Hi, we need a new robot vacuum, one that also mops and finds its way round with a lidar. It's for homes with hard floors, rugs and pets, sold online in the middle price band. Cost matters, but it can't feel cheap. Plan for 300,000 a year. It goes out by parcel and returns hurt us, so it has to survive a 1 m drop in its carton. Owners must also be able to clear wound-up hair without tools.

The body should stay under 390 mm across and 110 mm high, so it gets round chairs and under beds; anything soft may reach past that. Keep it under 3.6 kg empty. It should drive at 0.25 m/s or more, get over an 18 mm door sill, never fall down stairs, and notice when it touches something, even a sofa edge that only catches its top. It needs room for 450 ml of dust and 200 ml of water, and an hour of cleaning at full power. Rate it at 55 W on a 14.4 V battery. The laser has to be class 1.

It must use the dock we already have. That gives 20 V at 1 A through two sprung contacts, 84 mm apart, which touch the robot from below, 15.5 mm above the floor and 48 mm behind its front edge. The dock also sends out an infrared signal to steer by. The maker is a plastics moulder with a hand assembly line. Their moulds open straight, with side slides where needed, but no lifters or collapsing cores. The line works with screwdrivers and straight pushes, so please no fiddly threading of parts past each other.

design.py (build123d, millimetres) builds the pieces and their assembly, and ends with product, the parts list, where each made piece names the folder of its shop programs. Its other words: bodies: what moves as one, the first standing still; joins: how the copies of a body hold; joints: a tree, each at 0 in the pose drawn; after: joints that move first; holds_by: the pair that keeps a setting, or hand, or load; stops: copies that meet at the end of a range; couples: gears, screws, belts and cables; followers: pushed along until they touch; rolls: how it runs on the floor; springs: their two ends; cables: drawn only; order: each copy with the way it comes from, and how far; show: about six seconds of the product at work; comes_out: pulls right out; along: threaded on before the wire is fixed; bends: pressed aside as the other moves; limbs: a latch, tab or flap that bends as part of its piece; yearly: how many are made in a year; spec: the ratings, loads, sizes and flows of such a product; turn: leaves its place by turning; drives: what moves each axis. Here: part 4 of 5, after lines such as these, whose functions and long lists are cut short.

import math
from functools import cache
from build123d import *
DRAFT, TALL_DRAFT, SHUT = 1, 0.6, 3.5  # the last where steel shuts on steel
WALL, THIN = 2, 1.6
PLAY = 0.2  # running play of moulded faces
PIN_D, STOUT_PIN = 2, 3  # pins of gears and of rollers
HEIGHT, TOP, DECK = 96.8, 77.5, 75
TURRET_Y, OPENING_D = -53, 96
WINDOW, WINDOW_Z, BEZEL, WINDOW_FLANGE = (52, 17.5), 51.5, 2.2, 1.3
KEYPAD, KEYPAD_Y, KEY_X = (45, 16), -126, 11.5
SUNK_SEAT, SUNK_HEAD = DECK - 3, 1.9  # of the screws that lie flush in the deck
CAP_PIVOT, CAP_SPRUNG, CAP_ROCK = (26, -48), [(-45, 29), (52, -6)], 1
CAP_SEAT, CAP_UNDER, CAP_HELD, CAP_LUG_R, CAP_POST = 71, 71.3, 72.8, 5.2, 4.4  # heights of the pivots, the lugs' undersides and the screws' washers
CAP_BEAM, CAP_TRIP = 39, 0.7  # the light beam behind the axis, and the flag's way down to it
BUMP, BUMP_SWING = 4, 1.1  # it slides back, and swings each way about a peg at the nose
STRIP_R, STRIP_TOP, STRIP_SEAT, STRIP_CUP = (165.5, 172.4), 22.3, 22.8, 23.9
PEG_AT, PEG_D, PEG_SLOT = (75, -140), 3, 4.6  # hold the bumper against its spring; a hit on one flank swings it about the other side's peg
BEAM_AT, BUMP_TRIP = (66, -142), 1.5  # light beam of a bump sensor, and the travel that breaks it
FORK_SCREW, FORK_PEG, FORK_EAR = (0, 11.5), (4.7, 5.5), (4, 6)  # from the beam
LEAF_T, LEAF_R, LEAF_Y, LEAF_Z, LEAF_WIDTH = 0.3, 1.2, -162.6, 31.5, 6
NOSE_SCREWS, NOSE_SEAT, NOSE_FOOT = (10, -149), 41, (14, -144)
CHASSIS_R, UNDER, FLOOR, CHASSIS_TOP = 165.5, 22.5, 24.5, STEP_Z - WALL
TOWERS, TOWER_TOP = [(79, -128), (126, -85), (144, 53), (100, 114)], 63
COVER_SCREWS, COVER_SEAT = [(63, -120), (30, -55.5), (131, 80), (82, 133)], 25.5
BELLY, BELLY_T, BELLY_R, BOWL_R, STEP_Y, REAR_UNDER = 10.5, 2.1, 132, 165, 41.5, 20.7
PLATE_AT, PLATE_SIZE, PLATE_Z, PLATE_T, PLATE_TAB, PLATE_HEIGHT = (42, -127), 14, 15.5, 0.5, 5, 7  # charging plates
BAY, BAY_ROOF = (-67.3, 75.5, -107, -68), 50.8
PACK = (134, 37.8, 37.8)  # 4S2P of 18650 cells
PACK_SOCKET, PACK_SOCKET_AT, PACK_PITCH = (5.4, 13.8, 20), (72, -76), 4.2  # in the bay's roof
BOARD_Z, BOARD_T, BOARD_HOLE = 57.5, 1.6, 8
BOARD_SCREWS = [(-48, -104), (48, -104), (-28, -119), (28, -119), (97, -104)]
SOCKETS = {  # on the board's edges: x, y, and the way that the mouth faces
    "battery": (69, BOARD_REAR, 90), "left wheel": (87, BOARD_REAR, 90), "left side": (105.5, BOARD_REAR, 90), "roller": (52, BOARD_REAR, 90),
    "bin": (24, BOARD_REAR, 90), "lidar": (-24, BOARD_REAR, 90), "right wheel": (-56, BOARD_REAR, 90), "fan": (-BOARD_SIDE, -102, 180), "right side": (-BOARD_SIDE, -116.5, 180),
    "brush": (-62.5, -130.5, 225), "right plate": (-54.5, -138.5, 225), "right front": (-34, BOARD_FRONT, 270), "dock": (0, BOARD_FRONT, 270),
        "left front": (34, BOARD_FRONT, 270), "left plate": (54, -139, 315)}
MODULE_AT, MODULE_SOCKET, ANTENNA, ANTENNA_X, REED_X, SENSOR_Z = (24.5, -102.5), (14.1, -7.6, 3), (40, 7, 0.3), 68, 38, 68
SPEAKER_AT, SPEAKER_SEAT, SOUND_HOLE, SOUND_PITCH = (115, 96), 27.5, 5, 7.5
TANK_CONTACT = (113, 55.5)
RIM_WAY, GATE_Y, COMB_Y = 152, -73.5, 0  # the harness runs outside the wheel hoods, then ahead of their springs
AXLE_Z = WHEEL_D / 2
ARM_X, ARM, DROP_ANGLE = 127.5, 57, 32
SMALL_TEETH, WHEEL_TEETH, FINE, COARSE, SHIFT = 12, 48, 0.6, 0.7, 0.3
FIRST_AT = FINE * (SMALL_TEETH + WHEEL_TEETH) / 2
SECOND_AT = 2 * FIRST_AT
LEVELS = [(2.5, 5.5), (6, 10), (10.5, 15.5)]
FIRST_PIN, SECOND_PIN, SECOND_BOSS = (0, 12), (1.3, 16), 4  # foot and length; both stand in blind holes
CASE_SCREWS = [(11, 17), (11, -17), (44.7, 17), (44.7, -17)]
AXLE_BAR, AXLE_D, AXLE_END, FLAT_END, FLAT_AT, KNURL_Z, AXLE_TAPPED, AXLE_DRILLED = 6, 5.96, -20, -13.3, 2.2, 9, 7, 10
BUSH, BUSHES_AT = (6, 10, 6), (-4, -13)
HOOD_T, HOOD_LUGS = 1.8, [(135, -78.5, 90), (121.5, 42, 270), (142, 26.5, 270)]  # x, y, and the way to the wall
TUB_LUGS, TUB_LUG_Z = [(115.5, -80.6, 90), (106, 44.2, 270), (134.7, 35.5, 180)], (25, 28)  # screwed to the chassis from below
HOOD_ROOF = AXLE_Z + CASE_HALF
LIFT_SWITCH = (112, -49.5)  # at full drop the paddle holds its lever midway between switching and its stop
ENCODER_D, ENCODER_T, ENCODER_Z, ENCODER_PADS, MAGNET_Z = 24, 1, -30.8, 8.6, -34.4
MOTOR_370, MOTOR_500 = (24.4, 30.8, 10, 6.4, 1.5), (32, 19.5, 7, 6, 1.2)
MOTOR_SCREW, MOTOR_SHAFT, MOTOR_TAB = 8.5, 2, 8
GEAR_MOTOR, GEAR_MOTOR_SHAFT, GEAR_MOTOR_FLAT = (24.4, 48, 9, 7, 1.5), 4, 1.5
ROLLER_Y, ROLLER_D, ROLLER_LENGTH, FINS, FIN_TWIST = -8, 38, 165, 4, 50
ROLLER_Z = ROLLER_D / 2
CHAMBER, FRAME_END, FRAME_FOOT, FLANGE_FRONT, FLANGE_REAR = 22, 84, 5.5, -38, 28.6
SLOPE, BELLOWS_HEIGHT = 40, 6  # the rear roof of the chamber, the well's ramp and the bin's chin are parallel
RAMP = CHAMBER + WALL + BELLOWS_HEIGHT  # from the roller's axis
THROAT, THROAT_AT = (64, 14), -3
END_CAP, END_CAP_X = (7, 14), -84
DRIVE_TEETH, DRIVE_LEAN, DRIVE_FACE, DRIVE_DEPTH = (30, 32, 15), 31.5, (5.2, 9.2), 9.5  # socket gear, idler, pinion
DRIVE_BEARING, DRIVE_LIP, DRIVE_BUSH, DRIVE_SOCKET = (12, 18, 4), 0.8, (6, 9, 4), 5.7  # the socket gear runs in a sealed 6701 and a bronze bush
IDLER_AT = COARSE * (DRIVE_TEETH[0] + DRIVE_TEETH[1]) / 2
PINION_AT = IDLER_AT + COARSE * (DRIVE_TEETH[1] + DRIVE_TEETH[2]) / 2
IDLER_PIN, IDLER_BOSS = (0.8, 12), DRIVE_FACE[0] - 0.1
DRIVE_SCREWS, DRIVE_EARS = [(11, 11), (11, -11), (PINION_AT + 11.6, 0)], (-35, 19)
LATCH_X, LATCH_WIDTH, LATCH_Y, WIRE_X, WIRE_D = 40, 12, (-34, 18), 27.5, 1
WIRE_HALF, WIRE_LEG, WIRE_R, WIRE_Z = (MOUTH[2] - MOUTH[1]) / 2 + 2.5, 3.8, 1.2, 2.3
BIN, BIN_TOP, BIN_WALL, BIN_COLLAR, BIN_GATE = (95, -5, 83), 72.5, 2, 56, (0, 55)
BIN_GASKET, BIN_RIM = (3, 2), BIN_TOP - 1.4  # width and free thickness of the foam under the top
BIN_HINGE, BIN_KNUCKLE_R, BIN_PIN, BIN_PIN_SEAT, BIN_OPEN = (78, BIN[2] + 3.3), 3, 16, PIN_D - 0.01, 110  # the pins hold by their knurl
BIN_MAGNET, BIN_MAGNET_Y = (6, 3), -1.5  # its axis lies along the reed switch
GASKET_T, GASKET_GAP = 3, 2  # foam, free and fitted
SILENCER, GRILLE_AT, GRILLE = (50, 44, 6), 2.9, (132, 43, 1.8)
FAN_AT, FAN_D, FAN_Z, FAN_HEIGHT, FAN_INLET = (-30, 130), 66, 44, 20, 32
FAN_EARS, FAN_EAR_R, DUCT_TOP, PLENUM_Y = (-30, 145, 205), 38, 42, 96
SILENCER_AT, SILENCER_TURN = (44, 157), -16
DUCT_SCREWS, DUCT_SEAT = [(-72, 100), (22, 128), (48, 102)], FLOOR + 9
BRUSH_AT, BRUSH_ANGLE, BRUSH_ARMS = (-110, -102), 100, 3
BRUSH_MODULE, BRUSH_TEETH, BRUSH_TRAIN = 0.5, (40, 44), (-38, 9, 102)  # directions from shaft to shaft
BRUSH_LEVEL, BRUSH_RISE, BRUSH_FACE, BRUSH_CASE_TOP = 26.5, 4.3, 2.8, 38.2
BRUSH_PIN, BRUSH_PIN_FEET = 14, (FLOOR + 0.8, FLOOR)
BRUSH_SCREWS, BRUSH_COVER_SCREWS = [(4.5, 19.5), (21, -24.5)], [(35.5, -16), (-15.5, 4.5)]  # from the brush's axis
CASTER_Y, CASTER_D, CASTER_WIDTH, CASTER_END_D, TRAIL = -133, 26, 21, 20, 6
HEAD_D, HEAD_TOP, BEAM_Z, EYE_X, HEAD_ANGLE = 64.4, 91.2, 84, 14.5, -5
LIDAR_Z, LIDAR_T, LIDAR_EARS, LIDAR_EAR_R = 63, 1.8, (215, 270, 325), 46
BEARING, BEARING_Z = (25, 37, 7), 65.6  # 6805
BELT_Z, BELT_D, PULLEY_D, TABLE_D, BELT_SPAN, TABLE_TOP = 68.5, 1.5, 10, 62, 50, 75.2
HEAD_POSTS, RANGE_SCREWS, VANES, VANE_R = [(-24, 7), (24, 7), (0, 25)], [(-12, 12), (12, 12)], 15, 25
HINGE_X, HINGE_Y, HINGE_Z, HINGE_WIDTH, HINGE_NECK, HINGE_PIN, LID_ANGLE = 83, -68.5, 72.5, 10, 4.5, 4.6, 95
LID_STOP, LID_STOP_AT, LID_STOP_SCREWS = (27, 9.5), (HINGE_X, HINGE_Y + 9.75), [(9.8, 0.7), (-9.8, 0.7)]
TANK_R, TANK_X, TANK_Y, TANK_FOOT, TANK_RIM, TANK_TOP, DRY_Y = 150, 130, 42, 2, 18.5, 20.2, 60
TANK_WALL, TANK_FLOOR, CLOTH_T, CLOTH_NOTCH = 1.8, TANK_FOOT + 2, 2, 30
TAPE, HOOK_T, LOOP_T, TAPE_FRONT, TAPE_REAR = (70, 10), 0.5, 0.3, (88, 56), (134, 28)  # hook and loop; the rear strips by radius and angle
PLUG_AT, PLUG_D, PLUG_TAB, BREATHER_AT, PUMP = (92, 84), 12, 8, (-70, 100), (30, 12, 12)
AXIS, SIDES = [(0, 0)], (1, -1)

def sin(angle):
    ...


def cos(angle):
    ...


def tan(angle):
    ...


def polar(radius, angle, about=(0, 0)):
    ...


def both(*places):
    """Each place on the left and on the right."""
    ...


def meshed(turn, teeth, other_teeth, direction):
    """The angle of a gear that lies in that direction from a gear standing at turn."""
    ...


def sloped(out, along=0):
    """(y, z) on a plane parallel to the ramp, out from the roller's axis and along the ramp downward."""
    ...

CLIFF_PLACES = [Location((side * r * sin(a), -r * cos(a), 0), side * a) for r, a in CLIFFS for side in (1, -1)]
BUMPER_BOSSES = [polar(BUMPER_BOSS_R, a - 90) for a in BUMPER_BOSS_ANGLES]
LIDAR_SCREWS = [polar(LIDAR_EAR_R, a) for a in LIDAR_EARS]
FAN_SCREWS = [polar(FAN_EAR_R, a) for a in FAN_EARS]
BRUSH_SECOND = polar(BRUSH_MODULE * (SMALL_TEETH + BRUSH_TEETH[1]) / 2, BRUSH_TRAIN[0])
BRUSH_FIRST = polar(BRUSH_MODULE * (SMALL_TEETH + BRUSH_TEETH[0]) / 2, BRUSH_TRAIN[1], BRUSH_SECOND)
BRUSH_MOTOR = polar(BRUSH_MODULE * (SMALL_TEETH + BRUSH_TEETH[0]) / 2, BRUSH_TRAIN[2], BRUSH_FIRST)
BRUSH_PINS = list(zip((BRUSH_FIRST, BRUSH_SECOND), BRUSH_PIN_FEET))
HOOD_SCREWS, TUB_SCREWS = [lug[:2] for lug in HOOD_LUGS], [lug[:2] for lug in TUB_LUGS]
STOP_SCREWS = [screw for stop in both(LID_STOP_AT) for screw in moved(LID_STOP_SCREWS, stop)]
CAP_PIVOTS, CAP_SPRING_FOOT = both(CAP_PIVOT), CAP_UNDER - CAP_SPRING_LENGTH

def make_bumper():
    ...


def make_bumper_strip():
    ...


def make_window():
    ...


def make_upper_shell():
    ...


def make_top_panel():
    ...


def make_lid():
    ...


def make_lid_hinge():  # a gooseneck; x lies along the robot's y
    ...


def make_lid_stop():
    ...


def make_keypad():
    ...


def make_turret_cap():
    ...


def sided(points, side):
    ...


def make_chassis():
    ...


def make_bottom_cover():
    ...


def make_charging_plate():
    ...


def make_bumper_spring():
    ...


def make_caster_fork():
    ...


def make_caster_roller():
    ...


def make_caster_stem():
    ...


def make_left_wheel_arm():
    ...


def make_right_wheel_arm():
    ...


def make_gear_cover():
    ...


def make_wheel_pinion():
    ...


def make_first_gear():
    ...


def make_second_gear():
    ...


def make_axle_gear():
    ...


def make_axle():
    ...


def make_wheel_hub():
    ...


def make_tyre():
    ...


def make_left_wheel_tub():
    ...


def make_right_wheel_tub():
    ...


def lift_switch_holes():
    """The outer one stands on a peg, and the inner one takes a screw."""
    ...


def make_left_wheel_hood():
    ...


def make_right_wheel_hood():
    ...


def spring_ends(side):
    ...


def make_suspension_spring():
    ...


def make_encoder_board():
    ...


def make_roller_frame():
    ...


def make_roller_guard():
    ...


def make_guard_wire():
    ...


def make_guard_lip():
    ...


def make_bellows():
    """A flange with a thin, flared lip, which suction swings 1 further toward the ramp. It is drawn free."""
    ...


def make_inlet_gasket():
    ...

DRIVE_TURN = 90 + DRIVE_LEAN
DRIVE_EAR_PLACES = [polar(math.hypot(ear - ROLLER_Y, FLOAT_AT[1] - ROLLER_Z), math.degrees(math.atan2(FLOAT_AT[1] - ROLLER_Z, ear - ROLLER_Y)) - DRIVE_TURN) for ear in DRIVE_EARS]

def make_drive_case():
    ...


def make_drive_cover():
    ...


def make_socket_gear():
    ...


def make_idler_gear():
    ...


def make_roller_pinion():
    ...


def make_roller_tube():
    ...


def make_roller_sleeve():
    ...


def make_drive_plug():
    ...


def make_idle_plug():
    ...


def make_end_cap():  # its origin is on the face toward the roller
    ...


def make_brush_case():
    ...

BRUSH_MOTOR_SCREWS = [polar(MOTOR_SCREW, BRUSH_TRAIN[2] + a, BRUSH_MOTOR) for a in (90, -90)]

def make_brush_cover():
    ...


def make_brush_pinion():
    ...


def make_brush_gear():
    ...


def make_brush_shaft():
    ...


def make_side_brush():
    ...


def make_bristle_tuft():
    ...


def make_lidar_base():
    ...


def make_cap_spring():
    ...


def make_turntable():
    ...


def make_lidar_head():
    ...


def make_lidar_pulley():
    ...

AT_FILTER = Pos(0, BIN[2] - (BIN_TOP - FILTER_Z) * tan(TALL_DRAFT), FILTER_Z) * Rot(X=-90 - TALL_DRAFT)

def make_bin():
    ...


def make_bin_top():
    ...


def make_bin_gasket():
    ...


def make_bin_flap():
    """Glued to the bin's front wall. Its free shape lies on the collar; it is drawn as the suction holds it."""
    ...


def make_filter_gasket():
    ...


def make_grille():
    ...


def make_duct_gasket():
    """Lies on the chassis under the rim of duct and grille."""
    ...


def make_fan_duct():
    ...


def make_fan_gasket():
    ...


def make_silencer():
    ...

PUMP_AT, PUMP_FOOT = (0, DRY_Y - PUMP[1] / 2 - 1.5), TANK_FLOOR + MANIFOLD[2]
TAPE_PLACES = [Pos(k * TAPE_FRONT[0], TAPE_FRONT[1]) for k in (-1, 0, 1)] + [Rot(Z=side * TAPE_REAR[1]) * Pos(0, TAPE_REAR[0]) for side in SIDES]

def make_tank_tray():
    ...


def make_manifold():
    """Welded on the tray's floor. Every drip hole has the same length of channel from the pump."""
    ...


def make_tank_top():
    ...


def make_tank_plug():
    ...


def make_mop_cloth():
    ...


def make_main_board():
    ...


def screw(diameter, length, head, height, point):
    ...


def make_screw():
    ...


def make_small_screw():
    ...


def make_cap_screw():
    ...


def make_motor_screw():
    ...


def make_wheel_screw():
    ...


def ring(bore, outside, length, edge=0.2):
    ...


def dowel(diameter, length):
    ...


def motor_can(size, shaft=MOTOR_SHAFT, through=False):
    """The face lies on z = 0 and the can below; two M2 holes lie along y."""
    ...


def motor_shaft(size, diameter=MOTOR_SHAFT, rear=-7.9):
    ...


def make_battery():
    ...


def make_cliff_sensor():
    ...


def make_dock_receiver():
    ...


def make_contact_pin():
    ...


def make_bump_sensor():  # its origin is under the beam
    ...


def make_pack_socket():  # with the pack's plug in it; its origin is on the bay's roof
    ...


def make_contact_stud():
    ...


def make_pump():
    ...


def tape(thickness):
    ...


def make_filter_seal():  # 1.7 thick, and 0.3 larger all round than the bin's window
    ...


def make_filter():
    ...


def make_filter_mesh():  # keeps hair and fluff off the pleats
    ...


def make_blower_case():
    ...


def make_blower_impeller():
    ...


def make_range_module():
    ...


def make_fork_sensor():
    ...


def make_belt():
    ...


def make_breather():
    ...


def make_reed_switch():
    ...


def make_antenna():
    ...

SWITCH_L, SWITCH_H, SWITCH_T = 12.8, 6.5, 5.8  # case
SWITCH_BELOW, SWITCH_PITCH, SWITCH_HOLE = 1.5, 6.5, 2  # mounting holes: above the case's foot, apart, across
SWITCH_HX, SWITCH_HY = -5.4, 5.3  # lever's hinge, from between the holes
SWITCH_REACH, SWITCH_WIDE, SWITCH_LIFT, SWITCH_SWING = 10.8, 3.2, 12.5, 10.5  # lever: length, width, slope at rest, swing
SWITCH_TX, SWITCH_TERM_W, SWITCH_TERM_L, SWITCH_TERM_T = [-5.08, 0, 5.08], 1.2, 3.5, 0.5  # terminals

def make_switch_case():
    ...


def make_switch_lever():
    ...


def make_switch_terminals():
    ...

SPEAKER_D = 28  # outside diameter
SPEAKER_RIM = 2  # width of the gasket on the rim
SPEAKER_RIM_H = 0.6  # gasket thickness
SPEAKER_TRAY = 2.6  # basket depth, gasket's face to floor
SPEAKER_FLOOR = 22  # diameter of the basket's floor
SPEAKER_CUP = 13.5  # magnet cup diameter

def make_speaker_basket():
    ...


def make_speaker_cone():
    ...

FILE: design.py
def make_speaker_gasket():
    with BuildPart() as gasket:
        Cylinder(SPEAKER_D / 2, SPEAKER_RIM_H, align=(Align.CENTER, Align.CENTER, Align.MAX))
        Cylinder(SPEAKER_D / 2 - SPEAKER_RIM, SPEAKER_RIM_H, align=(Align.CENTER, Align.CENTER, Align.MAX), mode=Mode.SUBTRACT)
    return gasket.part


def make_speaker_terminals():
    wide = (SPEAKER_FLOOR - SPEAKER_CUP) / 2 - 0.6
    with BuildPart() as terminals:
        with Locations((0, -(SPEAKER_FLOOR + SPEAKER_CUP) / 4, -SPEAKER_TRAY - 0.5)):
            Box(SPEAKER_CUP * 0.38, wide, 0.6, align=(Align.CENTER, Align.CENTER, Align.MAX))
        with Locations((-SPEAKER_CUP * 0.1, -(SPEAKER_FLOOR + SPEAKER_CUP) / 4, -SPEAKER_TRAY - 1.1), (SPEAKER_CUP * 0.1, -(SPEAKER_FLOOR + SPEAKER_CUP) / 4, -SPEAKER_TRAY - 1.1)):
            Cylinder(min(wide, SPEAKER_CUP * 0.2) * 0.4, 0.2, align=(Align.CENTER, Align.CENTER, Align.MAX))  # solder
    return terminals.part


DC_MOTOR_D = 24.4  # can diameter
DC_MOTOR_FLATS = []  # thickness over the can's flats; none if it is round
DC_MOTOR_BODY = 12.3  # length of the can and its end cap
DC_MOTOR_CAP = 2.5  # length of the end cap
DC_MOTOR_TABS = 2.5  # length of the terminals behind it
DC_MOTOR_SHAFT = 2  # shaft diameter, round
DC_MOTOR_SHAFT_L = 8  # shaft's end from the front
DC_MOTOR_BOSS = 6  # boss round the shaft, diameter
DC_MOTOR_BOSS_H = 1.2  # boss height
DC_MOTOR_SCREWS = [-8.5, 8.5]  # threads in the front from the middle, along x; none if it is clamped
DC_MOTOR_THREAD = 2  # their thread
DC_MOTOR_VENTS = []  # cooling windows in the can, height; none if closed


def dc_motor_helper(width, top, length):
    with BuildSketch(Plane.XY.offset(top)) as outline:
        Circle(width / 2)
        for flats in DC_MOTOR_FLATS:
            Rectangle(width + 1, flats + width - DC_MOTOR_D, mode=Mode.INTERSECT)
    return extrude(outline.sketch, -length)


def make_dc_motor_motor():
    top = Align.CENTER, Align.CENTER, Align.MAX
    with BuildPart() as motor:
        add(dc_motor_helper(DC_MOTOR_D, 0, DC_MOTOR_BODY - DC_MOTOR_CAP))
        fillet(motor.faces().sort_by(Axis.Z)[-1].edges(), 0.9)  # the can is drawn from sheet
        add(dc_motor_helper(DC_MOTOR_D - 1, DC_MOTOR_CAP - DC_MOTOR_BODY, DC_MOTOR_CAP))  # plastic end cap
        Cylinder(DC_MOTOR_BOSS / 2, DC_MOTOR_BOSS_H, align=(Align.CENTER, Align.CENTER, Align.MIN))
        Cylinder(DC_MOTOR_SHAFT / 2 + 0.02, 2 * DC_MOTOR_BOSS_H + 2, mode=Mode.SUBTRACT)
        with Locations((0, 0, -DC_MOTOR_BODY)):
            Cylinder(DC_MOTOR_BOSS / 2, DC_MOTOR_TABS / 2, align=top)  # rear bearing
        with Locations((-DC_MOTOR_D * 0.33, 0, -DC_MOTOR_BODY), (DC_MOTOR_D * 0.33, 0, -DC_MOTOR_BODY)):
            Box(0.4, DC_MOTOR_D * 0.1, DC_MOTOR_TABS, align=top)  # terminals
        for x in DC_MOTOR_SCREWS:
            with Locations((x, 0, 0)):
                Cylinder(DC_MOTOR_THREAD / 2, 6, mode=Mode.SUBTRACT)
        for high in DC_MOTOR_VENTS:
            with Locations((0, DC_MOTOR_D / 2, -high), (0, -DC_MOTOR_D / 2, -high)):
                Box(DC_MOTOR_D * 0.35, 4, high, mode=Mode.SUBTRACT)
    return motor.part


def make_dc_motor_shaft():
    with BuildPart() as shaft:
        with Locations((0, 0, -DC_MOTOR_BOSS_H - 0.9)):
            Cylinder(DC_MOTOR_SHAFT / 2, DC_MOTOR_SHAFT_L + DC_MOTOR_BOSS_H + 0.9, align=(Align.CENTER, Align.CENTER, Align.MIN))
        chamfer(shaft.edges().group_by(Axis.Z)[-1], 0.2)
    return shaft.part


# ---------------------------------------------------------------- places

FLIP = Rot(X=180)
AT_ARMS = [Location(Plane((side * ARM_X, -ARM, AXLE_Z), x_dir=(0, 1, 0), z_dir=(side, 0, 0))) for side in SIDES]
AT_ROLLER = Location(Plane((0, ROLLER_Y, ROLLER_Z), x_dir=(0, 1, 0), z_dir=(1, 0, 0))) * Rot(Z=DRIVE_TURN)
AT_DRIVE = AT_ROLLER * Pos(Z=FRAME_END)
AT_TUBE_END = Pos(Z=ROLLER_LENGTH / 2 - 1.5)
AT_BRUSH, AT_LIDAR, AT_CASTER, AT_FAN = Pos(*BRUSH_AT), Pos(0, TURRET_Y), Pos(0, CASTER_Y), Pos(*FAN_AT)
AT_HEAD = AT_LIDAR * Rot(Z=HEAD_ANGLE)
AT_TRAIL = AT_CASTER * Pos(0, TRAIL, CASTER_D / 2) * Rot(Y=90)
AT_BEAMS = [Pos(*at, FLOOR) for at in both(BEAM_AT)]

AT_CAP_BEAM = AT_LIDAR * Pos(0, CAP_BEAM, LIDAR_Z) * FLIP
AT_SWITCHES = [Pos(*at, HOOD_ROOF + HOOD_T + SWITCH_T / 2) * Rot(Y=90 - 90 * side) * FLIP * Pos(Z=-SWITCH_T / 2) for at, side in zip(both(LIFT_SWITCH), SIDES)]
AT_SPEAKER = Pos(*SPEAKER_AT, SPEAKER_SEAT) * Rot(Z=180) * FLIP
AT_ENCODERS = [at * Pos(Z=ENCODER_Z) * FLIP * Rot(Z=90 + 90 * side) for at, side in zip(AT_ARMS, SIDES)]
AT_BRUSH_MOTOR = AT_BRUSH * Pos(*BRUSH_MOTOR, BRUSH_CASE_TOP + WALL) * Rot(Z=BRUSH_TRAIN[2]) * FLIP
AT_LIDAR_MOTOR = AT_LIDAR * Pos(-BELT_SPAN, 0, LIDAR_Z) * Rot(Z=90)
AT_REED, AT_ANTENNA = [Pos(x, BIN[1] - 3.2 + (SENSOR_Z - UNDER) * tan(TALL_DRAFT), SENSOR_Z) * Rot(X=90 - TALL_DRAFT) for x in (REED_X, ANTENNA_X)]  # on the well's front wall

SECOND_TURN = meshed(0, WHEEL_TEETH, SMALL_TEETH, 180)
FIRST_TURN = meshed(SECOND_TURN, WHEEL_TEETH, SMALL_TEETH, 180)
WHEEL_PINION_TURN = meshed(FIRST_TURN, WHEEL_TEETH, SMALL_TEETH, 180)
IDLER_TURN = meshed(0, *DRIVE_TEETH[:2], 0)
ROLLER_PINION_TURN = meshed(IDLER_TURN, *DRIVE_TEETH[1:], 0)
BRUSH_SECOND_TURN = meshed(BRUSH_ANGLE, BRUSH_TEETH[1], SMALL_TEETH, BRUSH_TRAIN[0])
BRUSH_FIRST_TURN = meshed(BRUSH_SECOND_TURN, BRUSH_TEETH[0], SMALL_TEETH, BRUSH_TRAIN[1])
BRUSH_PINION_TURN = meshed(BRUSH_FIRST_TURN, BRUSH_TEETH[0], SMALL_TEETH, BRUSH_TRAIN[2])


def on_slope(out):
    return Location(Plane((0, *sloped(out, THROAT_AT)), x_dir=(1, 0, 0), z_dir=(0, sin(SLOPE), cos(SLOPE))))


def point(place, *local):
    return [round(v, 3) for v in (place * Pos(*local)).position]


def downward(places, z):
    return [Pos(x, y, z) for x, y in places]


def upward(places, z):
    return [Pos(x, y, z) * FLIP for x, y in places]


if __name__ == "__main__":
    screw_29, screw_22, screw_m2, screw_m3 = make_screw(), make_small_screw(), make_motor_screw(), make_wheel_screw()
    hinge, cliff, plate, tuft, wire = make_lid_hinge(), make_cliff_sensor(), make_charging_plate(), make_bristle_tuft(), make_guard_wire()
    switch, lever, terminals, bump_sensor = make_switch_case(), make_switch_lever(), make_switch_terminals(), make_bump_sensor()
    contact, stud, lid_stop = make_contact_pin(), make_contact_stud(), make_lid_stop()
    gear_cover, first, second, axle_gear, wheel_pinion = make_gear_cover(), make_first_gear(), make_second_gear(), make_axle_gear(), make_wheel_pinion()
    axle, hub, tyre, spring, encoder, brush_gear = make_axle(), make_wheel_hub(), make_tyre(), make_suspension_spring(), make_encoder_board(), make_brush_gear()
    wheel_motor, wheel_shaft, magnet = motor_can(MOTOR_370, through=True), motor_shaft(MOTOR_370, rear=MAGNET_Z - 3), ring(MOTOR_SHAFT + 0.05, 13, 3)
    bush, switch_screw, cap_screw, cap_spring = ring(*BUSH), screw(1.7, 10, 3.2, 1.4, 1.4), make_cap_screw(), make_cap_spring()
    hooks, loops, bin_pin = tape(HOOK_T), tape(LOOP_T), dowel(PIN_D, BIN_PIN)
    motor_screws = [(0, MOTOR_SCREW), (0, -MOTOR_SCREW)]
    assembly = Compound(children=[
        Location() * make_chassis(),  # Chassis-1
        Location() * make_upper_shell(),  # Upper shell-1
        Location() * make_bottom_cover(),  # Bottom cover-1
        Location() * make_top_panel(),  # Top panel-1
        Pos(0, KEYPAD_Y) * make_keypad(),  # Keypad-1
        Location() * make_lid(),  # Lid-1
        *[Location(Plane((x, y, HINGE_Z), x_dir=(0, 1, 0), z_dir=(1, 0, 0))) * hinge for x, y in both((HINGE_X, HINGE_Y))],  # Lid hinge
        *[Pos(*at) * lid_stop for at in both(LID_STOP_AT)],  # Lid stop
        *[at * screw_22 for at in downward(STOP_SCREWS, DECK - SUNK_HEAD)],  # Lid stop screw
        *[at * screw_29 for at in upward(both(*TOWERS), TOWER_TOP - WALL)],  # Shell screw
        *[at * screw_29 for at in upward(both(*COVER_SCREWS), COVER_SEAT - 1.8)],  # Cover screw
        Location() * make_bumper(),  # Bumper-1
        Location() * make_window(),  # Window-1
        Location() * make_bumper_strip(),  # Bumper strip-1
        *[at * screw_22 for at in upward(BUMPER_BOSSES, STRIP_SEAT)],  # Strip screw
        Location() * make_bumper_spring(),  # Bumper spring-1
        Location() * make_dock_receiver(),  # Dock receiver-1
        *[at * screw_22 for at in downward(both(NOSE_SCREWS), NOSE_SEAT + LEAF_T + 1.5)],  # Nose screw
        *[at * bump_sensor for at in [*AT_BEAMS, AT_CAP_BEAM]],  # Bump sensor
        *[at * Pos(*FORK_SCREW, FORK_EAR[1]) * screw_22 for at in [*AT_BEAMS, AT_CAP_BEAM]],  # Bump sensor screw
        *[at * cliff for at in CLIFF_PLACES],  # Cliff sensor
        *[at * plate for at in downward(both(PLATE_AT), PLATE_Z)],  # Charging plate
        Pos(0, (BAY[2] + BAY[3]) / 2, BELLY + BELLY_T) * make_battery(),  # Battery pack-1
        Pos(*PACK_SOCKET_AT, BAY_ROOF + WALL) * make_pack_socket(),  # Pack socket-1
        Pos(Z=BOARD_Z) * make_main_board(),  # Main board-1
        *[at * screw_22 for at in downward(BOARD_SCREWS, BOARD_Z + BOARD_T)],  # Board screw
        AT_SPEAKER * make_speaker_basket(),  # Speaker basket-1
        AT_SPEAKER * make_speaker_cone(),  # Speaker cone-1
        AT_SPEAKER * make_speaker_gasket(),  # Speaker gasket-1
        AT_SPEAKER * make_speaker_terminals(),  # Speaker terminals-1
        AT_REED * make_reed_switch(),  # Bin sensor-1
        AT_ANTENNA * make_antenna(),  # Antenna-1
        AT_CASTER * make_caster_fork(),  # Caster fork-1
        AT_CASTER * make_caster_stem(),  # Caster stem-1
        AT_TRAIL * make_caster_roller(),  # Caster roller-1
        AT_TRAIL * Pos(Z=-14) * dowel(STOUT_PIN, 28),  # Caster pin-1
        AT_ARMS[0] * make_left_wheel_arm(),  # Left wheel arm-1
        AT_ARMS[1] * make_right_wheel_arm(),  # Right wheel arm-1
        Location() * make_left_wheel_hood(),  # Left wheel hood-1
        Location() * make_right_wheel_hood(),  # Right wheel hood-1
        Location() * make_left_wheel_tub(),  # Left wheel tub-1
        Location() * make_right_wheel_tub(),  # Right wheel tub-1
        *[at * screw_22 for side in SIDES for at in downward(sided(HOOD_SCREWS, side), AXLE_Z + WALL)],  # Hood screw
        *[at * screw_29 for at in upward(both(*TUB_SCREWS), TUB_LUG_Z[0])],  # Tub screw
        *[at * switch for at in AT_SWITCHES],  # Microswitch
        *[at * lever for at in AT_SWITCHES],  # Switch lever
        *[at * terminals for at in AT_SWITCHES],  # Switch terminals
        *[at * switch_screw for at in downward(both(lift_switch_holes()[1]), HOOD_ROOF + HOOD_T + SWITCH_T)],  # Switch screw
        *[Location(Plane(eye, z_dir=post - eye)) * spring for eye, post in map(spring_ends, SIDES)],  # Suspension spring
        *[at * gear_cover for at in AT_ARMS],  # Gear cover
        *[arm * at * screw_22 for arm in AT_ARMS for at in upward(CASE_SCREWS, 0)],  # Case screw
        *[at * wheel_motor for at in AT_ARMS],  # Wheel motor
        *[at * wheel_shaft for at in AT_ARMS],  # Wheel motor shaft
        *[arm * at * screw_m2 for arm in AT_ARMS for at in downward(motor_screws, WALL)],  # Wheel motor screw
        *[at * encoder for at in AT_ENCODERS],  # Encoder board
        *[at * Pos(Z=MAGNET_Z - 3) * magnet for at in AT_ARMS],  # Encoder magnet
        *[at * Pos(Z=LEVELS[0][0] - 0.3) * Rot(Z=WHEEL_PINION_TURN) * wheel_pinion for at in AT_ARMS],  # Wheel pinion
        *[at * Pos(FIRST_AT, 0) * Rot(Z=FIRST_TURN) * first for at in AT_ARMS],  # First gear
        *[at * Pos(SECOND_AT, 0) * Rot(Z=SECOND_TURN) * second for at in AT_ARMS],  # Second gear
        *[at * Pos(FIRST_AT, 0, FIRST_PIN[0]) * dowel(PIN_D, FIRST_PIN[1]) for at in AT_ARMS],  # First gear pin
        *[at * Pos(SECOND_AT, 0, SECOND_PIN[0]) * dowel(PIN_D, SECOND_PIN[1]) for at in AT_ARMS],  # Second gear pin
        *[at * Pos(ARM, 0) * axle_gear for at in AT_ARMS],  # Axle gear
        *[at * Pos(ARM, 0) * axle for at in AT_ARMS],  # Axle
        *[at * Pos(ARM, 0, z) * bush for at in AT_ARMS for z in BUSHES_AT],  # Axle bush
        *[at * Pos(ARM, 0) * hub for at in AT_ARMS],  # Wheel hub
        *[at * Pos(ARM, 0) * tyre for at in AT_ARMS],  # Tyre
        *[at * Pos(ARM, 0, AXLE_END - THIN) * FLIP * screw_m3 for at in AT_ARMS],  # Wheel screw
        Location() * make_roller_frame(),  # Roller frame-1
        Location() * make_roller_guard(),  # Roller guard-1
        *[Pos(x, ROLLER_Y, WIRE_Z) * wire for x, _ in both((WIRE_X, 0))],  # Guard wire
        Location() * make_guard_lip(),  # Guard lip-1
        on_slope(CHAMBER + WALL) * make_bellows(),  # Bellows-1
        on_slope(RAMP + WALL) * make_inlet_gasket(),  # Inlet gasket-1
        AT_DRIVE * make_drive_case(),  # Drive case-1
        AT_DRIVE * make_drive_cover(),  # Drive cover-1
        *[AT_DRIVE * at * screw_29 for at in downward(DRIVE_EAR_PLACES, WALL)],  # Drive case screw
        *[AT_DRIVE * at * screw_22 for at in downward(DRIVE_SCREWS, DRIVE_DEPTH + WALL)],  # Drive cover screw
        AT_DRIVE * Pos(PINION_AT, 0) * motor_can(GEAR_MOTOR, GEAR_MOTOR_SHAFT),  # Roller motor-1
        AT_DRIVE * Pos(PINION_AT, 0) * Rot(Z=ROLLER_PINION_TURN) * motor_shaft(GEAR_MOTOR, GEAR_MOTOR_SHAFT),  # Roller motor shaft-1
        *[AT_DRIVE * Pos(PINION_AT, 0) * at * screw_m2 for at in downward(motor_screws, WALL)],  # Roller motor screw
        AT_DRIVE * Pos(PINION_AT, 0) * Rot(Z=ROLLER_PINION_TURN) * make_roller_pinion(),  # Roller pinion-1
        AT_DRIVE * Pos(IDLER_AT, 0) * Rot(Z=IDLER_TURN) * make_idler_gear(),  # Idler gear-1
        AT_DRIVE * Pos(IDLER_AT, 0, IDLER_PIN[0]) * dowel(PIN_D, IDLER_PIN[1]),  # Idler pin-1
        AT_DRIVE * make_socket_gear(),  # Socket gear-1
        AT_DRIVE * Pos(Z=DRIVE_LIP) * ring(13.9, *DRIVE_BEARING[1:]),  # Drive bearing outer ring-1
        AT_DRIVE * Pos(Z=DRIVE_LIP) * ring(DRIVE_BEARING[0], 13.8, DRIVE_BEARING[2]),  # Drive bearing inner ring-1
        AT_DRIVE * Pos(Z=DRIVE_DEPTH) * ring(*DRIVE_BUSH),  # Drive bush-1
        AT_ROLLER * make_roller_tube(),  # Roller tube-1
        AT_ROLLER * make_roller_sleeve(),  # Roller sleeve-1
        AT_ROLLER * AT_TUBE_END * make_drive_plug(),  # Drive plug-1
        AT_ROLLER * FLIP * AT_TUBE_END * make_idle_plug(),  # Idle plug-1
        AT_ROLLER * FLIP * AT_TUBE_END * Pos(Z=-6.5) * dowel(STOUT_PIN, 16),  # Roller pin-1
        Pos(END_CAP_X, ROLLER_Y, ROLLER_Z) * Rot(Y=-90) * make_end_cap(),  # End cap-1
        Pos(END_CAP_X, ROLLER_Y, ROLLER_Z) * Rot(Y=-90) * ring(3.04, 6, 6),  # Roller bush-1
        AT_BRUSH * make_brush_case(),  # Brush case-1
        AT_BRUSH * make_brush_cover(),  # Brush cover-1
        *[AT_BRUSH * at * screw_22 for at in downward(BRUSH_COVER_SCREWS, BRUSH_CASE_TOP + WALL)],  # Brush cover screw
        *[AT_BRUSH * at * screw_29 for at in upward(BRUSH_SCREWS, BRUSH_CASE_TOP - WALL)],  # Brush case screw
        AT_BRUSH_MOTOR * motor_can(MOTOR_500),  # Brush motor-1
        AT_BRUSH_MOTOR * motor_shaft(MOTOR_500),  # Brush motor shaft-1
        *[AT_BRUSH * at * screw_m2 for at in upward(BRUSH_MOTOR_SCREWS, BRUSH_CASE_TOP)],  # Brush motor screw
        AT_BRUSH * Pos(*BRUSH_MOTOR, BRUSH_LEVEL + 2 * BRUSH_RISE - 0.7) * Rot(Z=BRUSH_PINION_TURN) * make_brush_pinion(),  # Brush pinion-1
        AT_BRUSH * Pos(*BRUSH_FIRST, BRUSH_LEVEL + BRUSH_RISE + 0.15) * Rot(Z=BRUSH_FIRST_TURN) * brush_gear,  # Brush gear-1
        AT_BRUSH * Pos(*BRUSH_SECOND, BRUSH_LEVEL) * Rot(Z=BRUSH_SECOND_TURN) * brush_gear,  # Brush gear-2
        *[AT_BRUSH * Pos(*at, foot) * dowel(PIN_D, BRUSH_PIN) for at, foot in BRUSH_PINS],  # Brush gear pin
        AT_BRUSH * Rot(Z=BRUSH_ANGLE) * make_brush_shaft(),  # Brush shaft-1
        AT_BRUSH * Rot(Z=BRUSH_ANGLE) * make_side_brush(),  # Side brush-1
        *[AT_BRUSH * Rot(Z=BRUSH_ANGLE + 360 * k / BRUSH_ARMS) * tuft for k in range(BRUSH_ARMS)],  # Bristle tuft
        AT_LIDAR * make_lidar_base(),  # Lidar base-1
        AT_LIDAR * make_turret_cap(),  # Turret cap-1
        *[AT_LIDAR * at * screw_29 for at in downward(LIDAR_SCREWS, LIDAR_Z + LIDAR_T)],  # Lidar screw
        *[AT_LIDAR * at * cap_screw for at in downward(CAP_SPRUNG, CAP_HELD) + downward(CAP_PIVOTS, CAP_HELD + PLAY)],  # Cap screw
        *[AT_LIDAR * at * cap_spring for at in downward(CAP_SPRUNG, CAP_SPRING_FOOT)],  # Cap spring
        AT_LIDAR * Pos(Z=BEARING_Z) * ring(28.9, BEARING[1], BEARING[2], 0.3),  # Lidar bearing outer ring-1
        AT_LIDAR * Pos(Z=BEARING_Z) * ring(BEARING[0], 28.8, BEARING[2]),  # Lidar bearing inner ring-1
        AT_LIDAR * Pos(Z=LIDAR_Z + LIDAR_T) * ring(5, 15, 8),  # Fixed coil-1
        AT_LIDAR * Pos(Z=BEARING_Z + 1.4) * ring(16.4, 21.05, 6),  # Turning coil-1
        AT_HEAD * make_turntable(),  # Turntable-1
        AT_HEAD * make_lidar_head(),  # Lidar head-1
        AT_HEAD * make_range_module(),  # Range module-1
        AT_HEAD * make_fork_sensor(),  # Speed sensor-1
        *[AT_HEAD * at * screw_22 for at in downward(HEAD_POSTS, HEAD_TOP)],  # Head screw
        *[AT_HEAD * at * screw_22 for at in downward(RANGE_SCREWS, TABLE_TOP + 5.2)],  # Range module screw
        AT_LIDAR_MOTOR * make_dc_motor_motor(),  # Lidar motor-1
        AT_LIDAR_MOTOR * make_dc_motor_shaft(),  # Lidar motor shaft-1
        *[AT_LIDAR * Pos(-BELT_SPAN, 0) * at * screw_m2 for at in downward(motor_screws, LIDAR_Z + LIDAR_T)],  # Lidar motor screw
        AT_LIDAR * Pos(-BELT_SPAN, 0, BELT_Z) * make_lidar_pulley(),  # Lidar pulley-1
        AT_LIDAR * Pos(Z=BELT_Z) * make_belt(),  # Lidar belt-1
        Location() * make_bin(),  # Bin-1
        Location() * make_bin_top(),  # Bin top-1
        Pos(Z=BIN_TOP - BIN_GASKET[1]) * make_bin_gasket(),  # Bin gasket-1
        Location() * make_bin_flap(),  # Bin flap-1
        *[Pos(x - BIN_PIN / 2, y, BIN_RIM) * Rot(Y=90) * bin_pin for x, y in both(BIN_HINGE)],  # Bin pin
        Pos(REED_X - BIN_MAGNET[1] / 2, BIN_MAGNET_Y, BIN_TOP - BIN_MAGNET[0] / 2) * Rot(Y=90) * dowel(*BIN_MAGNET),  # Bin magnet-1
        AT_FILTER * make_filter(),  # Filter-1
        AT_FILTER * make_filter_seal(),  # Filter seal-1
        AT_FILTER * make_filter_mesh(),  # Filter mesh-1
        AT_FILTER * Pos(Z=GRILLE_AT - GASKET_T) * make_filter_gasket(),  # Filter gasket-1
        AT_FILTER * Pos(Z=GRILLE_AT) * make_grille(),  # Grille-1
        Location() * make_fan_duct(),  # Fan duct-1
        Pos(Z=FLOOR) * make_duct_gasket(),  # Duct gasket-1
        *[at * screw_29 for at in downward(DUCT_SCREWS, DUCT_SEAT + WALL)],  # Duct screw
        AT_FAN * Pos(Z=DUCT_TOP) * make_fan_gasket(),  # Fan gasket-1
        AT_FAN * make_blower_case(),  # Blower-1
        AT_FAN * make_blower_impeller(),  # Blower impeller-1
        *[AT_FAN * at * screw_29 for at in downward(FAN_SCREWS, FAN_Z + WALL)],  # Blower screw
        Pos(*SILENCER_AT, FLOOR + SILENCER[1] / 2) * Rot(Z=SILENCER_TURN) * Rot(X=90) * make_silencer(),  # Silencer-1
        Location() * make_tank_tray(),  # Tank tray-1
        Location() * make_tank_top(),  # Tank top-1
        Pos(*PLUG_AT, TANK_RIM) * make_tank_plug(),  # Tank plug-1
        Pos(*BREATHER_AT, TANK_TOP - 0.4) * make_breather(),  # Breather-1
        Pos(Z=TANK_FLOOR) * make_manifold(),  # Manifold-1
        Pos(*PUMP_AT) * make_pump(),  # Pump-1
        *[Pos(*at) * stud for at in both(TANK_CONTACT)],  # Contact stud
        *[Pos(*at) * contact for at in both(TANK_CONTACT)],  # Contact pin
        *[at * Pos(Z=TANK_FOOT + LOOP_T) * hooks for at in TAPE_PLACES],  # Hook tape
        *[at * Pos(Z=TANK_FOOT) * loops for at in TAPE_PLACES],  # Loop tape
        Pos(Z=TANK_FOOT - CLOTH_T) * make_mop_cloth(),  # Mop cloth-1
    ])


# ---------------------------------------------------------------- product

WHITE, GREY, BLACK, IVORY = "#f1f1ef plastic", "#b9bbbd plastic", "#1b1c1e plastic", "#e9e4d2 plastic"
X, Y, Z = [1, 0, 0], [0, 1, 0], [0, 0, 1]
UP, DOWN, LEFT, RIGHT, FRONT, REAR = Z, [0, 0, -1], X, [-1, 0, 0], [0, -1, 0], Y
HANDS = [("left", "Left", 1, LEFT, RIGHT), ("right", "Right", 2, RIGHT, LEFT)]  # name, copy, outboard, inboard


def made(material, finish, *names, **more):
    return {name: {"folder": name.lower().replace(" ", "_"), "material": material, "finish": finish, **more} for name in names}


def standard(size, *names):
    return {name: {"bought": size} for name in names}


def unit(name, material, finish, grams, **more):
    return {"bought": name, "material": material, "finish": finish, "grams": grams, **more}


def motor(piece, name, grams, shaft_grams, screws=90):
    threads = [{"male": False, "d": 2, "pitch": 0.4, "from": [*at, 0], "to": [*at, -3]} for at in (polar(MOTOR_SCREW, screws), polar(-MOTOR_SCREW, screws))]
    return {piece: unit(name, "steel", "zinc steel", grams, threads=threads), f"{piece} shaft": unit(name, "steel", "steel", shaft_grams)}


def copies(piece, count, first=1):
    return [f"{piece}-{first + k}" for k in range(count)]


def one(*pieces):
    return [f"{piece}-1" for piece in pieces]


def put(what, way=None, travel=40, **more):
    return {"put": [what] if isinstance(what, str) else what, **({"from": way, "travel": travel} if way else {}), **more}


def hinge_joint(name, on, at, axis, **more):
    return {"name": name, "type": "hinge", "on": on, "moves": name, "at": at, "axis": axis, **more}


def gearing(follower, driver, ratio, *between):
    return {"follows": follower, "drive": driver, "ratio": ratio, "between": list(between)}


def wheel_module(hand, Hand, n, out, inward):
    """Bodies, joins, joints, couples and steps of one side."""
    at, c, two = AT_ARMS[n - 1], (lambda piece: f"{piece}-{n}"), (lambda piece: copies(piece, 2, 2 * n - 1))
    arm, hood, tub, screws = f"{Hand} wheel arm-1", f"{Hand} wheel hood-1", f"{Hand} wheel tub-1", copies("Case screw", 4, 4 * n - 3)
    names = [f"{hand} {part}" for part in ("suspension", "wheel", "second gear", "first gear", "wheel motor", "lift switch")]
    members = [
        [arm, *map(c, ("Gear cover", "Wheel motor", "Encoder board", "First gear pin", "Second gear pin")), *two("Axle bush"), *two("Wheel motor screw"), *screws],
        list(map(c, ("Axle", "Axle gear", "Wheel hub", "Tyre", "Wheel screw"))), [c("Second gear")], [c("First gear")],
        list(map(c, ("Wheel motor shaft", "Wheel pinion", "Encoder magnet"))), [c("Switch lever")]]
    ratio = -WHEEL_TEETH / SMALL_TEETH
    return {
        "bodies": dict(zip(names, members)),
        "joins": [[piece, arm, "press"] for piece in (c("First gear pin"), c("Second gear pin"), *two("Axle bush"))]
        + [[c("Axle"), c("Axle gear"), "press"], [c("Tyre"), c("Wheel hub"), "overmould"], [c("Encoder board"), c("Wheel motor"), "solder"]]
        + [[c("Wheel pinion"), c("Wheel motor shaft"), "press"], [c("Encoder magnet"), c("Wheel motor shaft"), "glue"]],
        # The "load" is the robot's own weight, which holds the arm on its upper stop against 8 N from the spring
        "joints": [hinge_joint(names[0], "chassis", point(at), RIGHT, range=[0, DROP_ANGLE], lifted=True, holds_by="load")]
        + [hinge_joint(name, names[0], point(at, u, 0, 0), X) for name, u in zip(names[1:], (ARM, SECOND_AT, FIRST_AT, 0))]
        + [hinge_joint(names[5], "chassis", point(AT_SWITCHES[n - 1], SWITCH_HX, SWITCH_HY, SWITCH_T / 2), [0, 0, out[0]], range=[0, SWITCH_SWING])],
        "followers": [{"joint": names[5], "between": [c("Switch lever"), arm], "toward": -1}],
        "stops": [{"joint": names[0], "at": 0, "between": [arm, hood]}, {"joint": names[0], "at": DROP_ANGLE, "between": [arm, hood]}],
        "couples": [gearing(names[2], names[1], ratio, c("Second gear"), c("Axle gear")), gearing(names[3], names[2], ratio, c("First gear"), c("Second gear")),
            gearing(names[4], names[3], ratio, c("Wheel pinion"), c("First gear"))],
        "springs": [{"copy": c("Suspension spring"), "from": [names[0], list(spring_ends(out[0])[0])], "to": ["chassis", list(spring_ends(out[0])[1])]}],
        # 2.2 mN m at 5100 rpm, 64 to 1, efficiency 0.73; the driver limits the current to 0.7 A, which is 11 mN m
        "drives": [{"joint": names[1], "by": [c("Wheel motor"), c("Wheel motor shaft")], "rated": 0.1, "peak": 0.5, "speed": 480}],
        "order": [
            {"group": f"{hand} motor", "steps": [put([c("Wheel motor"), c("Wheel motor shaft")]), put(c("Encoder board"), inward), put(c("Encoder magnet"), inward)]},
            {"group": f"{hand} axle", "steps": [put(c("Axle")), put(c("Axle gear"), out)]},
            {"group": f"{hand} wheel", "steps": [put(c("Wheel hub")), put(c("Tyre"), in_place="poured")]},
            {"group": f"{hand} arm", "steps": [
                put(arm), put(two("Axle bush")[0], out), put(two("Axle bush")[1], inward), put([c("First gear pin"), c("Second gear pin")], out),
                put(f"@{hand} motor", inward, 60), put(two("Wheel motor screw"), out), put(c("Wheel pinion"), out), put(c("First gear"), out), put(c("Second gear"), out),
                put(f"@{hand} axle", out, 60), put(c("Gear cover"), out), put(screws, inward), put(f"@{hand} wheel", inward, 70), put(c("Wheel screw"), inward)]},
            {"group": f"{hand} module", "steps": [
                put(tub), put(f"@{hand} arm", UP, 90), put(hood, UP, 60), put(copies("Hood screw", 3, 3 * n - 2), UP, 50),
                put(list(map(c, ("Microswitch", "Switch lever", "Switch terminals"))), UP, 20), put(c("Switch screw"), UP), put(c("Suspension spring"), UP, 20)]},
            put(f"@{hand} module", DOWN, 80)],
    }


WHEELS = [wheel_module(*hand) for hand in HANDS]
wheels = lambda key: [entry for module in WHEELS for entry in module[key]]
SWING_BACK, BIN_LIFT = round(PEG_AT[0] * tan(BUMP_SWING), 2), 60
BRUSH_RATIOS = [-teeth / SMALL_TEETH for teeth in BRUSH_TEETH]
BLOWER = "brushless suction motor with centrifugal impeller and driver, 14.4 V 40 W, 20000 rpm, 6 kPa"
SWITCH = "subminiature microswitch with lever, 13 x 6, 3 A, PCB"
PLEATS = "pleated filter E11 120 x 32 x 10 in a frame with a soft seal and a mesh pre-filter"
SEALED = "sealed ball bearing 6701-2RS, 12 x 18 x 4"
HOOK_AND_LOOP = "hook and loop fastener 70 x 10, self-adhesive hooks and sew-on loops"
SPEAKER = "small loudspeaker 28 x 5, 8 ohm, 0.5 W"
COILS = "rotary transformer 5 V 1.5 W with axial light link"

PLUG_Z, BEND = BOARD_Z + BOARD_T + 2.2, 3.4  # bends in cable diameters


def lead(d, colour, *corners, start="chassis", end="chassis"):
    """A cable that runs straight from corner to corner, with round bends."""
    spots = [Vector(*corner) for corner in corners]
    ways = [(b - a).normalized() for a, b in zip(spots, spots[1:])]
    through = [(spots[0], ways[0])]
    for spot, come, go in zip(spots[1:], ways, ways[1:]):
        reach = BEND * d * tan(come.get_angle(go) / 2)
        through += [(spot - come * reach, come), (spot + go * reach, go)]
    through.append((spots[-1], ways[-1]))
    return {"d": d, "finish": f"{colour} plastic", "through": [[end if k else start, *[[round(v, 2) for v in u] for u in pair]] for k, pair in enumerate(through)]}


def plug(socket, run, aside=0):
    """The last corner of a cable, and its end in a socket of the main board."""
    x, y, way = SOCKETS[socket]
    mouth = polar(aside, way - 90, (x, y))
    return (*polar(run, way, mouth), PLUG_Z), (*mouth, PLUG_Z)

def side_leads(hand, n, side):
    """Wheel, switches, cliff sensors, tank contact and charging plate of one side."""
    on = lambda *corners: [(side * x, y, z) for x, y, z in corners]
    cliffs = [point(at, 0, 0, FLOOR + 6) for at in CLIFF_PLACES[n - 1 :: 2]]
    rise = lambda at, z: [at, (*at[:2], z)]
    home = lambda lane: plug(f"{hand} side", 10.5 if side > 0 else 28, side * (2.4 - 2 * lane))
    rim = lambda lane: [*on((RIM_WAY, -46, lane_z(lane)), (137, GATE_Y, lane_z(lane)), *([] if side > 0 else [(110, GATE_Y, lane_z(lane))])), *home(lane)]
    stud = side * TANK_CONTACT[0], TANK_CONTACT[1]
    bump, lift = point(AT_BEAMS[n - 1], 0, 7, FORK_EAR[1]), point(AT_SWITCHES[n - 1], 0, -SWITCH_BELOW - SWITCH_TERM_L, SWITCH_T / 2)
    leads = []
    for lane, colour in ((-1, "red"), (0, "grey"), (1, "black")):  # the motor's two wires, and the encoder's lead between them
        pad_at, x = point(AT_ENCODERS[n - 1], side * 2.54 * lane, ENCODER_PADS, ENCODER_T), 90.4 + 1.2 * lane
        way = on((x, *pad_at[1:]), (x, pad_at[1] - 3, PLUG_Z), (x, -78.5 - 1.3 * lane, PLUG_Z))
        leads.append(lead(1.2, colour, pad_at, *way, *plug(f"{hand} wheel", 5.5 - 1.3 * lane, side * 2 * lane)[side > 0 :], start=f"{hand} suspension"))
    leads += [
        lead(1.2, "blue", lift, (lift[0], lift[1] + 5, lift[2]), *on((112, -40, 69), (109, -56, 69), (98, -67, 66)), *plug(f"{hand} wheel", 10, 5 * side)),
        lead(1.5, "grey", *rise(cliffs[1], lane_z(0)), *rim(0)),
        lead(1.5, "grey", *rise(cliffs[2], lane_z(1)), *on((RIM_WAY, 6, lane_z(1))), *rim(1)),
        lead(1.2, "orange", *rise((*stud, FLOOR + 6), 44), *on((134, 44, lane_z(2)), (RIM_WAY, 26, lane_z(2))), *rim(2)),
        lead(1, "orange", *rise((*stud, TANK_TOP - 4), 10), (side * PUMP[0] / 2, PUMP_AT[1], 10)),
        lead(1.5, "grey", *rise(cliffs[0], 40), *on((37, -152, 50)), *plug(f"{hand} front", 7, -2 * side)),
        lead(1.5, "blue", *rise(bump, 38), *on((32, -150, 46)), *plug(f"{hand} front", 6, 2 * side)),
        lead(1.5, "red" if side > 0 else "black", *on((PLATE_AT[0] + PLATE_SIZE / 2 - PLATE_T / 2, PLATE_AT[1], PLATE_Z + PLATE_HEIGHT), (48, -127, 36), (59, -144, 50)),
            *plug(f"{hand} plate", 7))]
    if side > 0:
        return leads + [lead(1.5, "white", point(AT_SPEAKER, 0, -8.9, -4.3), point(AT_SPEAKER, 0, -16, -20), (134, 44, lane_z(3)), (RIM_WAY, 26, lane_z(3)), *rim(3))]
    way = on((-FAN_AT[0] + 17, FAN_AT[1] - 10, 69.5), (80, 112, 66.5), (134, 44, lane_z(3)), (RIM_WAY, 26, lane_z(3)), (RIM_WAY, -46, lane_z(3)), (137, GATE_Y, lane_z(3)),
        (94, GATE_Y - 1, 67))
    return leads + [lead(2.4, "black", *way, *plug("fan", 11))]


lane_z = lambda lane: PLUG_Z + 2.2 * lane
CABLES = [cable for (hand, _, n, *_), side in zip(HANDS, SIDES) for cable in side_leads(hand, n, side)]
for colour, pole in (("red", 1), ("black", -1)):
    tab = pole * MOTOR_TAB
    roller, brush, lidar = point(AT_DRIVE, PINION_AT + tab, 0, -GEAR_MOTOR[1] - 2.8), point(AT_BRUSH_MOTOR, tab, 0, -MOTOR_500[1] - 2.8), point(AT_LIDAR_MOTOR, tab, 0,
        -DC_MOTOR_BODY - DC_MOTOR_TABS)
    CABLES += [
        lead(1.3, colour, roller, (26, *roller[1:]), (28, -48, 57 + pole), *plug("roller", 10, pole), start="roller float"),
        lead(1, colour, brush, (*brush[:2], 67 + pole), (-71 + pole, -118, 66), *plug("brush", 8, pole)),
        lead(1, colour, lidar, (*lidar[:2], 43), (-33, -53 + 3 * pole, 43), (-27, -58, 58), *plug("lidar", 10, -1.8 + 0.6 * pole)),
        lead(1, colour, (1.9 * pole, TURRET_Y, LIDAR_Z + 4), (1.9 * pole, TURRET_Y, 57), *plug("lidar", 10, 1.5 + 0.7 * pole)),
        lead(0.8, colour, point(AT_HEAD, pole, 9.3, BEARING_Z + 7), point(AT_HEAD, pole, 9.3, TABLE_TOP + 4), start="lidar", end="lidar")]
for d, colour, pin in ((1.8, "red", 1), (1, "yellow", 0), (1.8, "black", -1)):  # plus, thermistor, minus
    x, y, roof = PACK_SOCKET_AT[0], PACK_SOCKET_AT[1] + PACK_PITCH * pin, BAY_ROOF + WALL
    CABLES += [
        lead(d, colour, (PACK[0] / 2, y - 3, 20), (x, y, 26), (x, y, roof - PACK_SOCKET[2])),
        lead(d, colour, (x, y, roof + 1.2), (x, y, PLUG_Z), plug("battery", -6, 3.96 * pin)[0])]
CABLES += [
    lead(1, "blue", point(AT_REED, -8, 0, 1.5), point(AT_REED, -15, 0, 1.5), (21, -19, 60), *plug("bin", 12)),
    lead(1.2, "blue", point(AT_CAP_BEAM, -7, 4, 3), point(AT_CAP_BEAM, -15, 4, 3), (-20, -45, 59), *plug("lidar", 10, 3.8)),
    lead(1.1, "black", point(AT_ANTENNA, 0, 0, 1.4), point(AT_ANTENNA, 0, 0, 8), (60, -50, 68), (60, -95, 67), point(Pos(*MODULE_AT, BOARD_Z + BOARD_T), *MODULE_SOCKET)),
    lead(1, "grey", (0, -156.5, WINDOW_Z + 6), *plug("dock", 11.5)),
    lead(0.8, "grey", *[point(AT_HEAD, *at) for at in ((VANE_R, 0, TABLE_TOP - LIDAR_T), (VANE_R, 0, BEAM_Z), (18, 0, BEAM_Z))], start="lidar", end="lidar")]

product = {
    "name": "Robot vacuum and mop with lidar",
    "yearly": 300000,
    "pieces": {
        **made("PC-ABS", WHITE, "Chassis", "Bumper", "Bumper strip", "Turret cap", "Lid stop", "Left wheel hood", "Right wheel hood"),
        **made("ABS", WHITE, "Upper shell", "Bottom cover", "Fan duct", "Grille"),
        **made("PC", WHITE, "Lid hinge"),
        **made("ABS", "#f8f8f7 plastic", "Top panel", "Lid"),
        **made("PC-ABS", GREY, "Left wheel arm", "Right wheel arm", "Left wheel tub", "Right wheel tub", "Gear cover"),
        **made("ABS", GREY, "Roller frame", "Roller guard", "Drive case", "Drive cover", "Roller tube"),
        **made("ABS", BLACK, "Drive plug", "Idle plug"),
        **made("PA6 V0", BLACK, "Brush case", "Brush cover"),
        **made("PC", BLACK, "Window", "Lidar base", "Turntable", "Lidar head"),
        **made("PC", "clear", "Bin", "Bin top"),
        **made("PC", "#6e6862 plastic", "Tank tray", "Tank top", "Manifold"),
        **made("acetal (POM)", IVORY, "Wheel pinion", "Second gear", "Roller pinion", "Socket gear", "Brush pinion", "Brush shaft", "Lidar pulley"),
        **made("acetal (POM)", BLACK, "End cap", "Caster roller"),
        **made("PA6", IVORY, "First gear", "Axle gear", "Idler gear", "Brush gear"),
        **made("PA6", "#2b2d30 plastic", "Wheel hub", "Caster fork"),
        **made("TPU", "#26282a plastic", "Tyre", "Side brush"),
        **made("TPU", "#e8541e plastic", "Roller sleeve"),
        **made("rubber EPDM", "#55585b plastic", "Bellows", "Guard lip", "Bin flap"),
        **made("silicone", WHITE, "Keypad", "Tank plug"),
        **made("foam", "#303030 plastic", "Inlet gasket", "Bin gasket", "Filter gasket", "Duct gasket", "Fan gasket", "Silencer"),
        **made("fabric", "#c9cdcb plastic", "Mop cloth"),
        **made("stainless spring steel 301", "stainless steel", "Bumper spring", flexible=True),
        **made("spring steel", "steel", "Suspension spring", "Cap spring"),
        **made("stainless steel 304", "stainless steel", "Guard wire", "Caster stem"),
        **made("free-cutting steel 11SMnPb30", "nickel", "Axle", threads=[{"male": False, "d": 3, "pitch": 0.5, "from": [0, 0, AXLE_END], "to": [0, 0, AXLE_END + AXLE_TAPPED]}]),
        **made("brass C260", "nickel", "Charging plate"),
        **made("FR4", "green", "Main board", "Encoder board"),
        **standard("TAPPING 2.9x9.5", "Shell screw", "Cover screw", "Tub screw", "Drive case screw", "Brush case screw", "Lidar screw", "Duct screw", "Blower screw"),
        **standard("TAPPING 2.2x6.5", "Strip screw", "Nose screw", "Case screw", "Drive cover screw", "Head screw", "Range module screw"),
        **standard("TAPPING 2.2x6.5", "Board screw", "Hood screw", "Lid stop screw", "Brush cover screw", "Bump sensor screw"),
        "Cap screw": unit("washer-head tapping screw ST2.2 x 6.5, washer 7", "steel", "zinc steel", 0.35,
            threads=[{"male": True, "d": 2.2, "pitch": -0.8, "from": [0, 0, 0], "to": [0, 0, -6.5]}]),
        **standard("TAPPING 1.7x10", "Switch screw"),
        # The M2 and M3 screws are bought with a locking patch on the thread
        **standard("ISO7045 M2x4", "Wheel motor screw", "Roller motor screw", "Brush motor screw", "Lidar motor screw"), **standard("ISO7045 M3x6", "Wheel screw"),
        **standard("ISO2338 2x12", "Idler pin", "First gear pin"), **standard("ISO2338 2x14", "Brush gear pin"), **standard("ISO2338 2x16", "Second gear pin"),
        "Bin pin": unit("knurled-end pin 2 x 16", "stainless steel", "steel", 0.4),
        "Roller pin": unit("half-length grooved pin 3 x 16, ISO 8745", "steel", "steel", 0.9), "Caster pin": unit("knurled-end pin 3 x 28", "stainless steel", "steel", 1.5),
        **standard("MAGNET 6x3", "Bin magnet"),
        **standard("BEARING 6805", "Lidar bearing outer ring", "Lidar bearing inner ring"),
        **motor("Wheel motor", "brushed DC motor 370, 12 V, 6000 rpm, stall 18 mN m at 1.1 A, knurled shaft and plain rear shaft", 52, 1.2),
        **motor("Roller motor", "planetary gear motor 25 mm, 4 to 1, 12 V, 2500 rpm, 28 mN m at 1 A", 88, 1.4),
        **motor("Brush motor", "brushed DC motor 500, 12 V, 8000 rpm, 1.5 mN m, knurled shaft", 46, 0.37),
        **motor("Lidar motor", "small brushed DC motor 300, 6 V, 5000 rpm, knurled shaft", 21.6, 0.24, screws=0),
        "Blower": unit(BLOWER, "PBT", BLACK, 105), "Blower impeller": unit(BLOWER, "PBT", BLACK, 25),
        "Microswitch": unit(SWITCH, "pbt", BLACK, 0.45), "Switch lever": unit(SWITCH, "stainless steel 301", "stainless steel", 0.1),
        "Switch terminals": unit(SWITCH, "brass", "silver-plated", 0.066),
        "Bump sensor": unit("slotted optical sensor 3.3 V, 5 mm slot, with a screw ear", "PC", BLACK, 1),
        "Pack socket": unit("latching connector pair 3 x 4.2 mm, 9 A, snap-in for a 2 mm panel", "PA66", IVORY, 2.5),
        "Breather": unit("self-adhesive vent membrane 8 mm, PTFE on a polyester backing, passes air but no water", "PET", "white", 0.02),
        "Fixed coil": unit(COILS, "copper", "copper", 5), "Turning coil": unit(COILS, "copper", "copper", 3),
        "Axle bush": unit("sintered bronze bush 6 x 10 x 6", "sintered bronze", "bronze", 2),
        "Roller bush": unit("sintered bronze bush 3 x 6 x 6", "sintered bronze", "bronze", 0.8),
        "Drive bush": unit("sintered bronze bush 6 x 9 x 4", "sintered bronze", "bronze", 0.9),
        "Drive bearing outer ring": unit(SEALED, "bearing steel", "steel", 2.1), "Drive bearing inner ring": unit(SEALED, "bearing steel", "steel", 1),
        "Hook tape": unit(HOOK_AND_LOOP, "nylon", BLACK, 0.2, flexible=True), "Loop tape": unit(HOOK_AND_LOOP, "nylon", "white", 0.1, flexible=True),
        "Encoder magnet": unit("eight-pole ring magnet 13 x 2 x 3", "ferrite", "dark grey", 1.4),
        "Battery pack": unit("lithium-ion battery pack 4S2P 18650, 14.4 V 5200 mAh, with protection board and thermistor", "PVC", "#d9482b plastic", 400),
        "Cliff sensor": unit("infrared reflex sensor module 3.3 V", "PC", BLACK, 2.5),
        "Dock receiver": unit("infrared receiver module 38 kHz, three eyes, 3.3 V", "PC", BLACK, 6),
        "Range module": unit("laser triangulation range module 785 nm class 1, 8 m, 5 V", "PC", BLACK, 18),
        "Speed sensor": unit("slotted optical sensor 3.3 V", "PC", BLACK, 0.3),
        "Bin sensor": unit("reed switch in a flat case, 0.5 A", "ABS", BLACK, 0.5),
        "Antenna": unit("flexible Wi-Fi antenna 2.4 GHz, 40 x 7, self-adhesive, with coaxial lead", "polyimide", BLACK, 0.6),
        "Speaker basket": unit(SPEAKER, "zinc steel", "zinc steel", 5.2), "Speaker cone": unit(SPEAKER, "paper or polyester film", "black", 0.16, flexible=True),
        "Speaker gasket": unit(SPEAKER, "grey board", "grey", 0.08), "Speaker terminals": unit(SPEAKER, "epoxy board with solder pads", "green", 0.03),
        "Pump": unit("micro diaphragm water pump 5 V 0.5 W, 10 ml/min", "ABS", BLACK, 9),
        "Contact pin": unit("spring contact pin 4 mm with a flange, 2 A, stroke 1.2 mm", "brass", "gold", 0.7),
        "Contact stud": unit("contact stud 5.8 mm, 2 A", "brass", "nickel", 0.3),
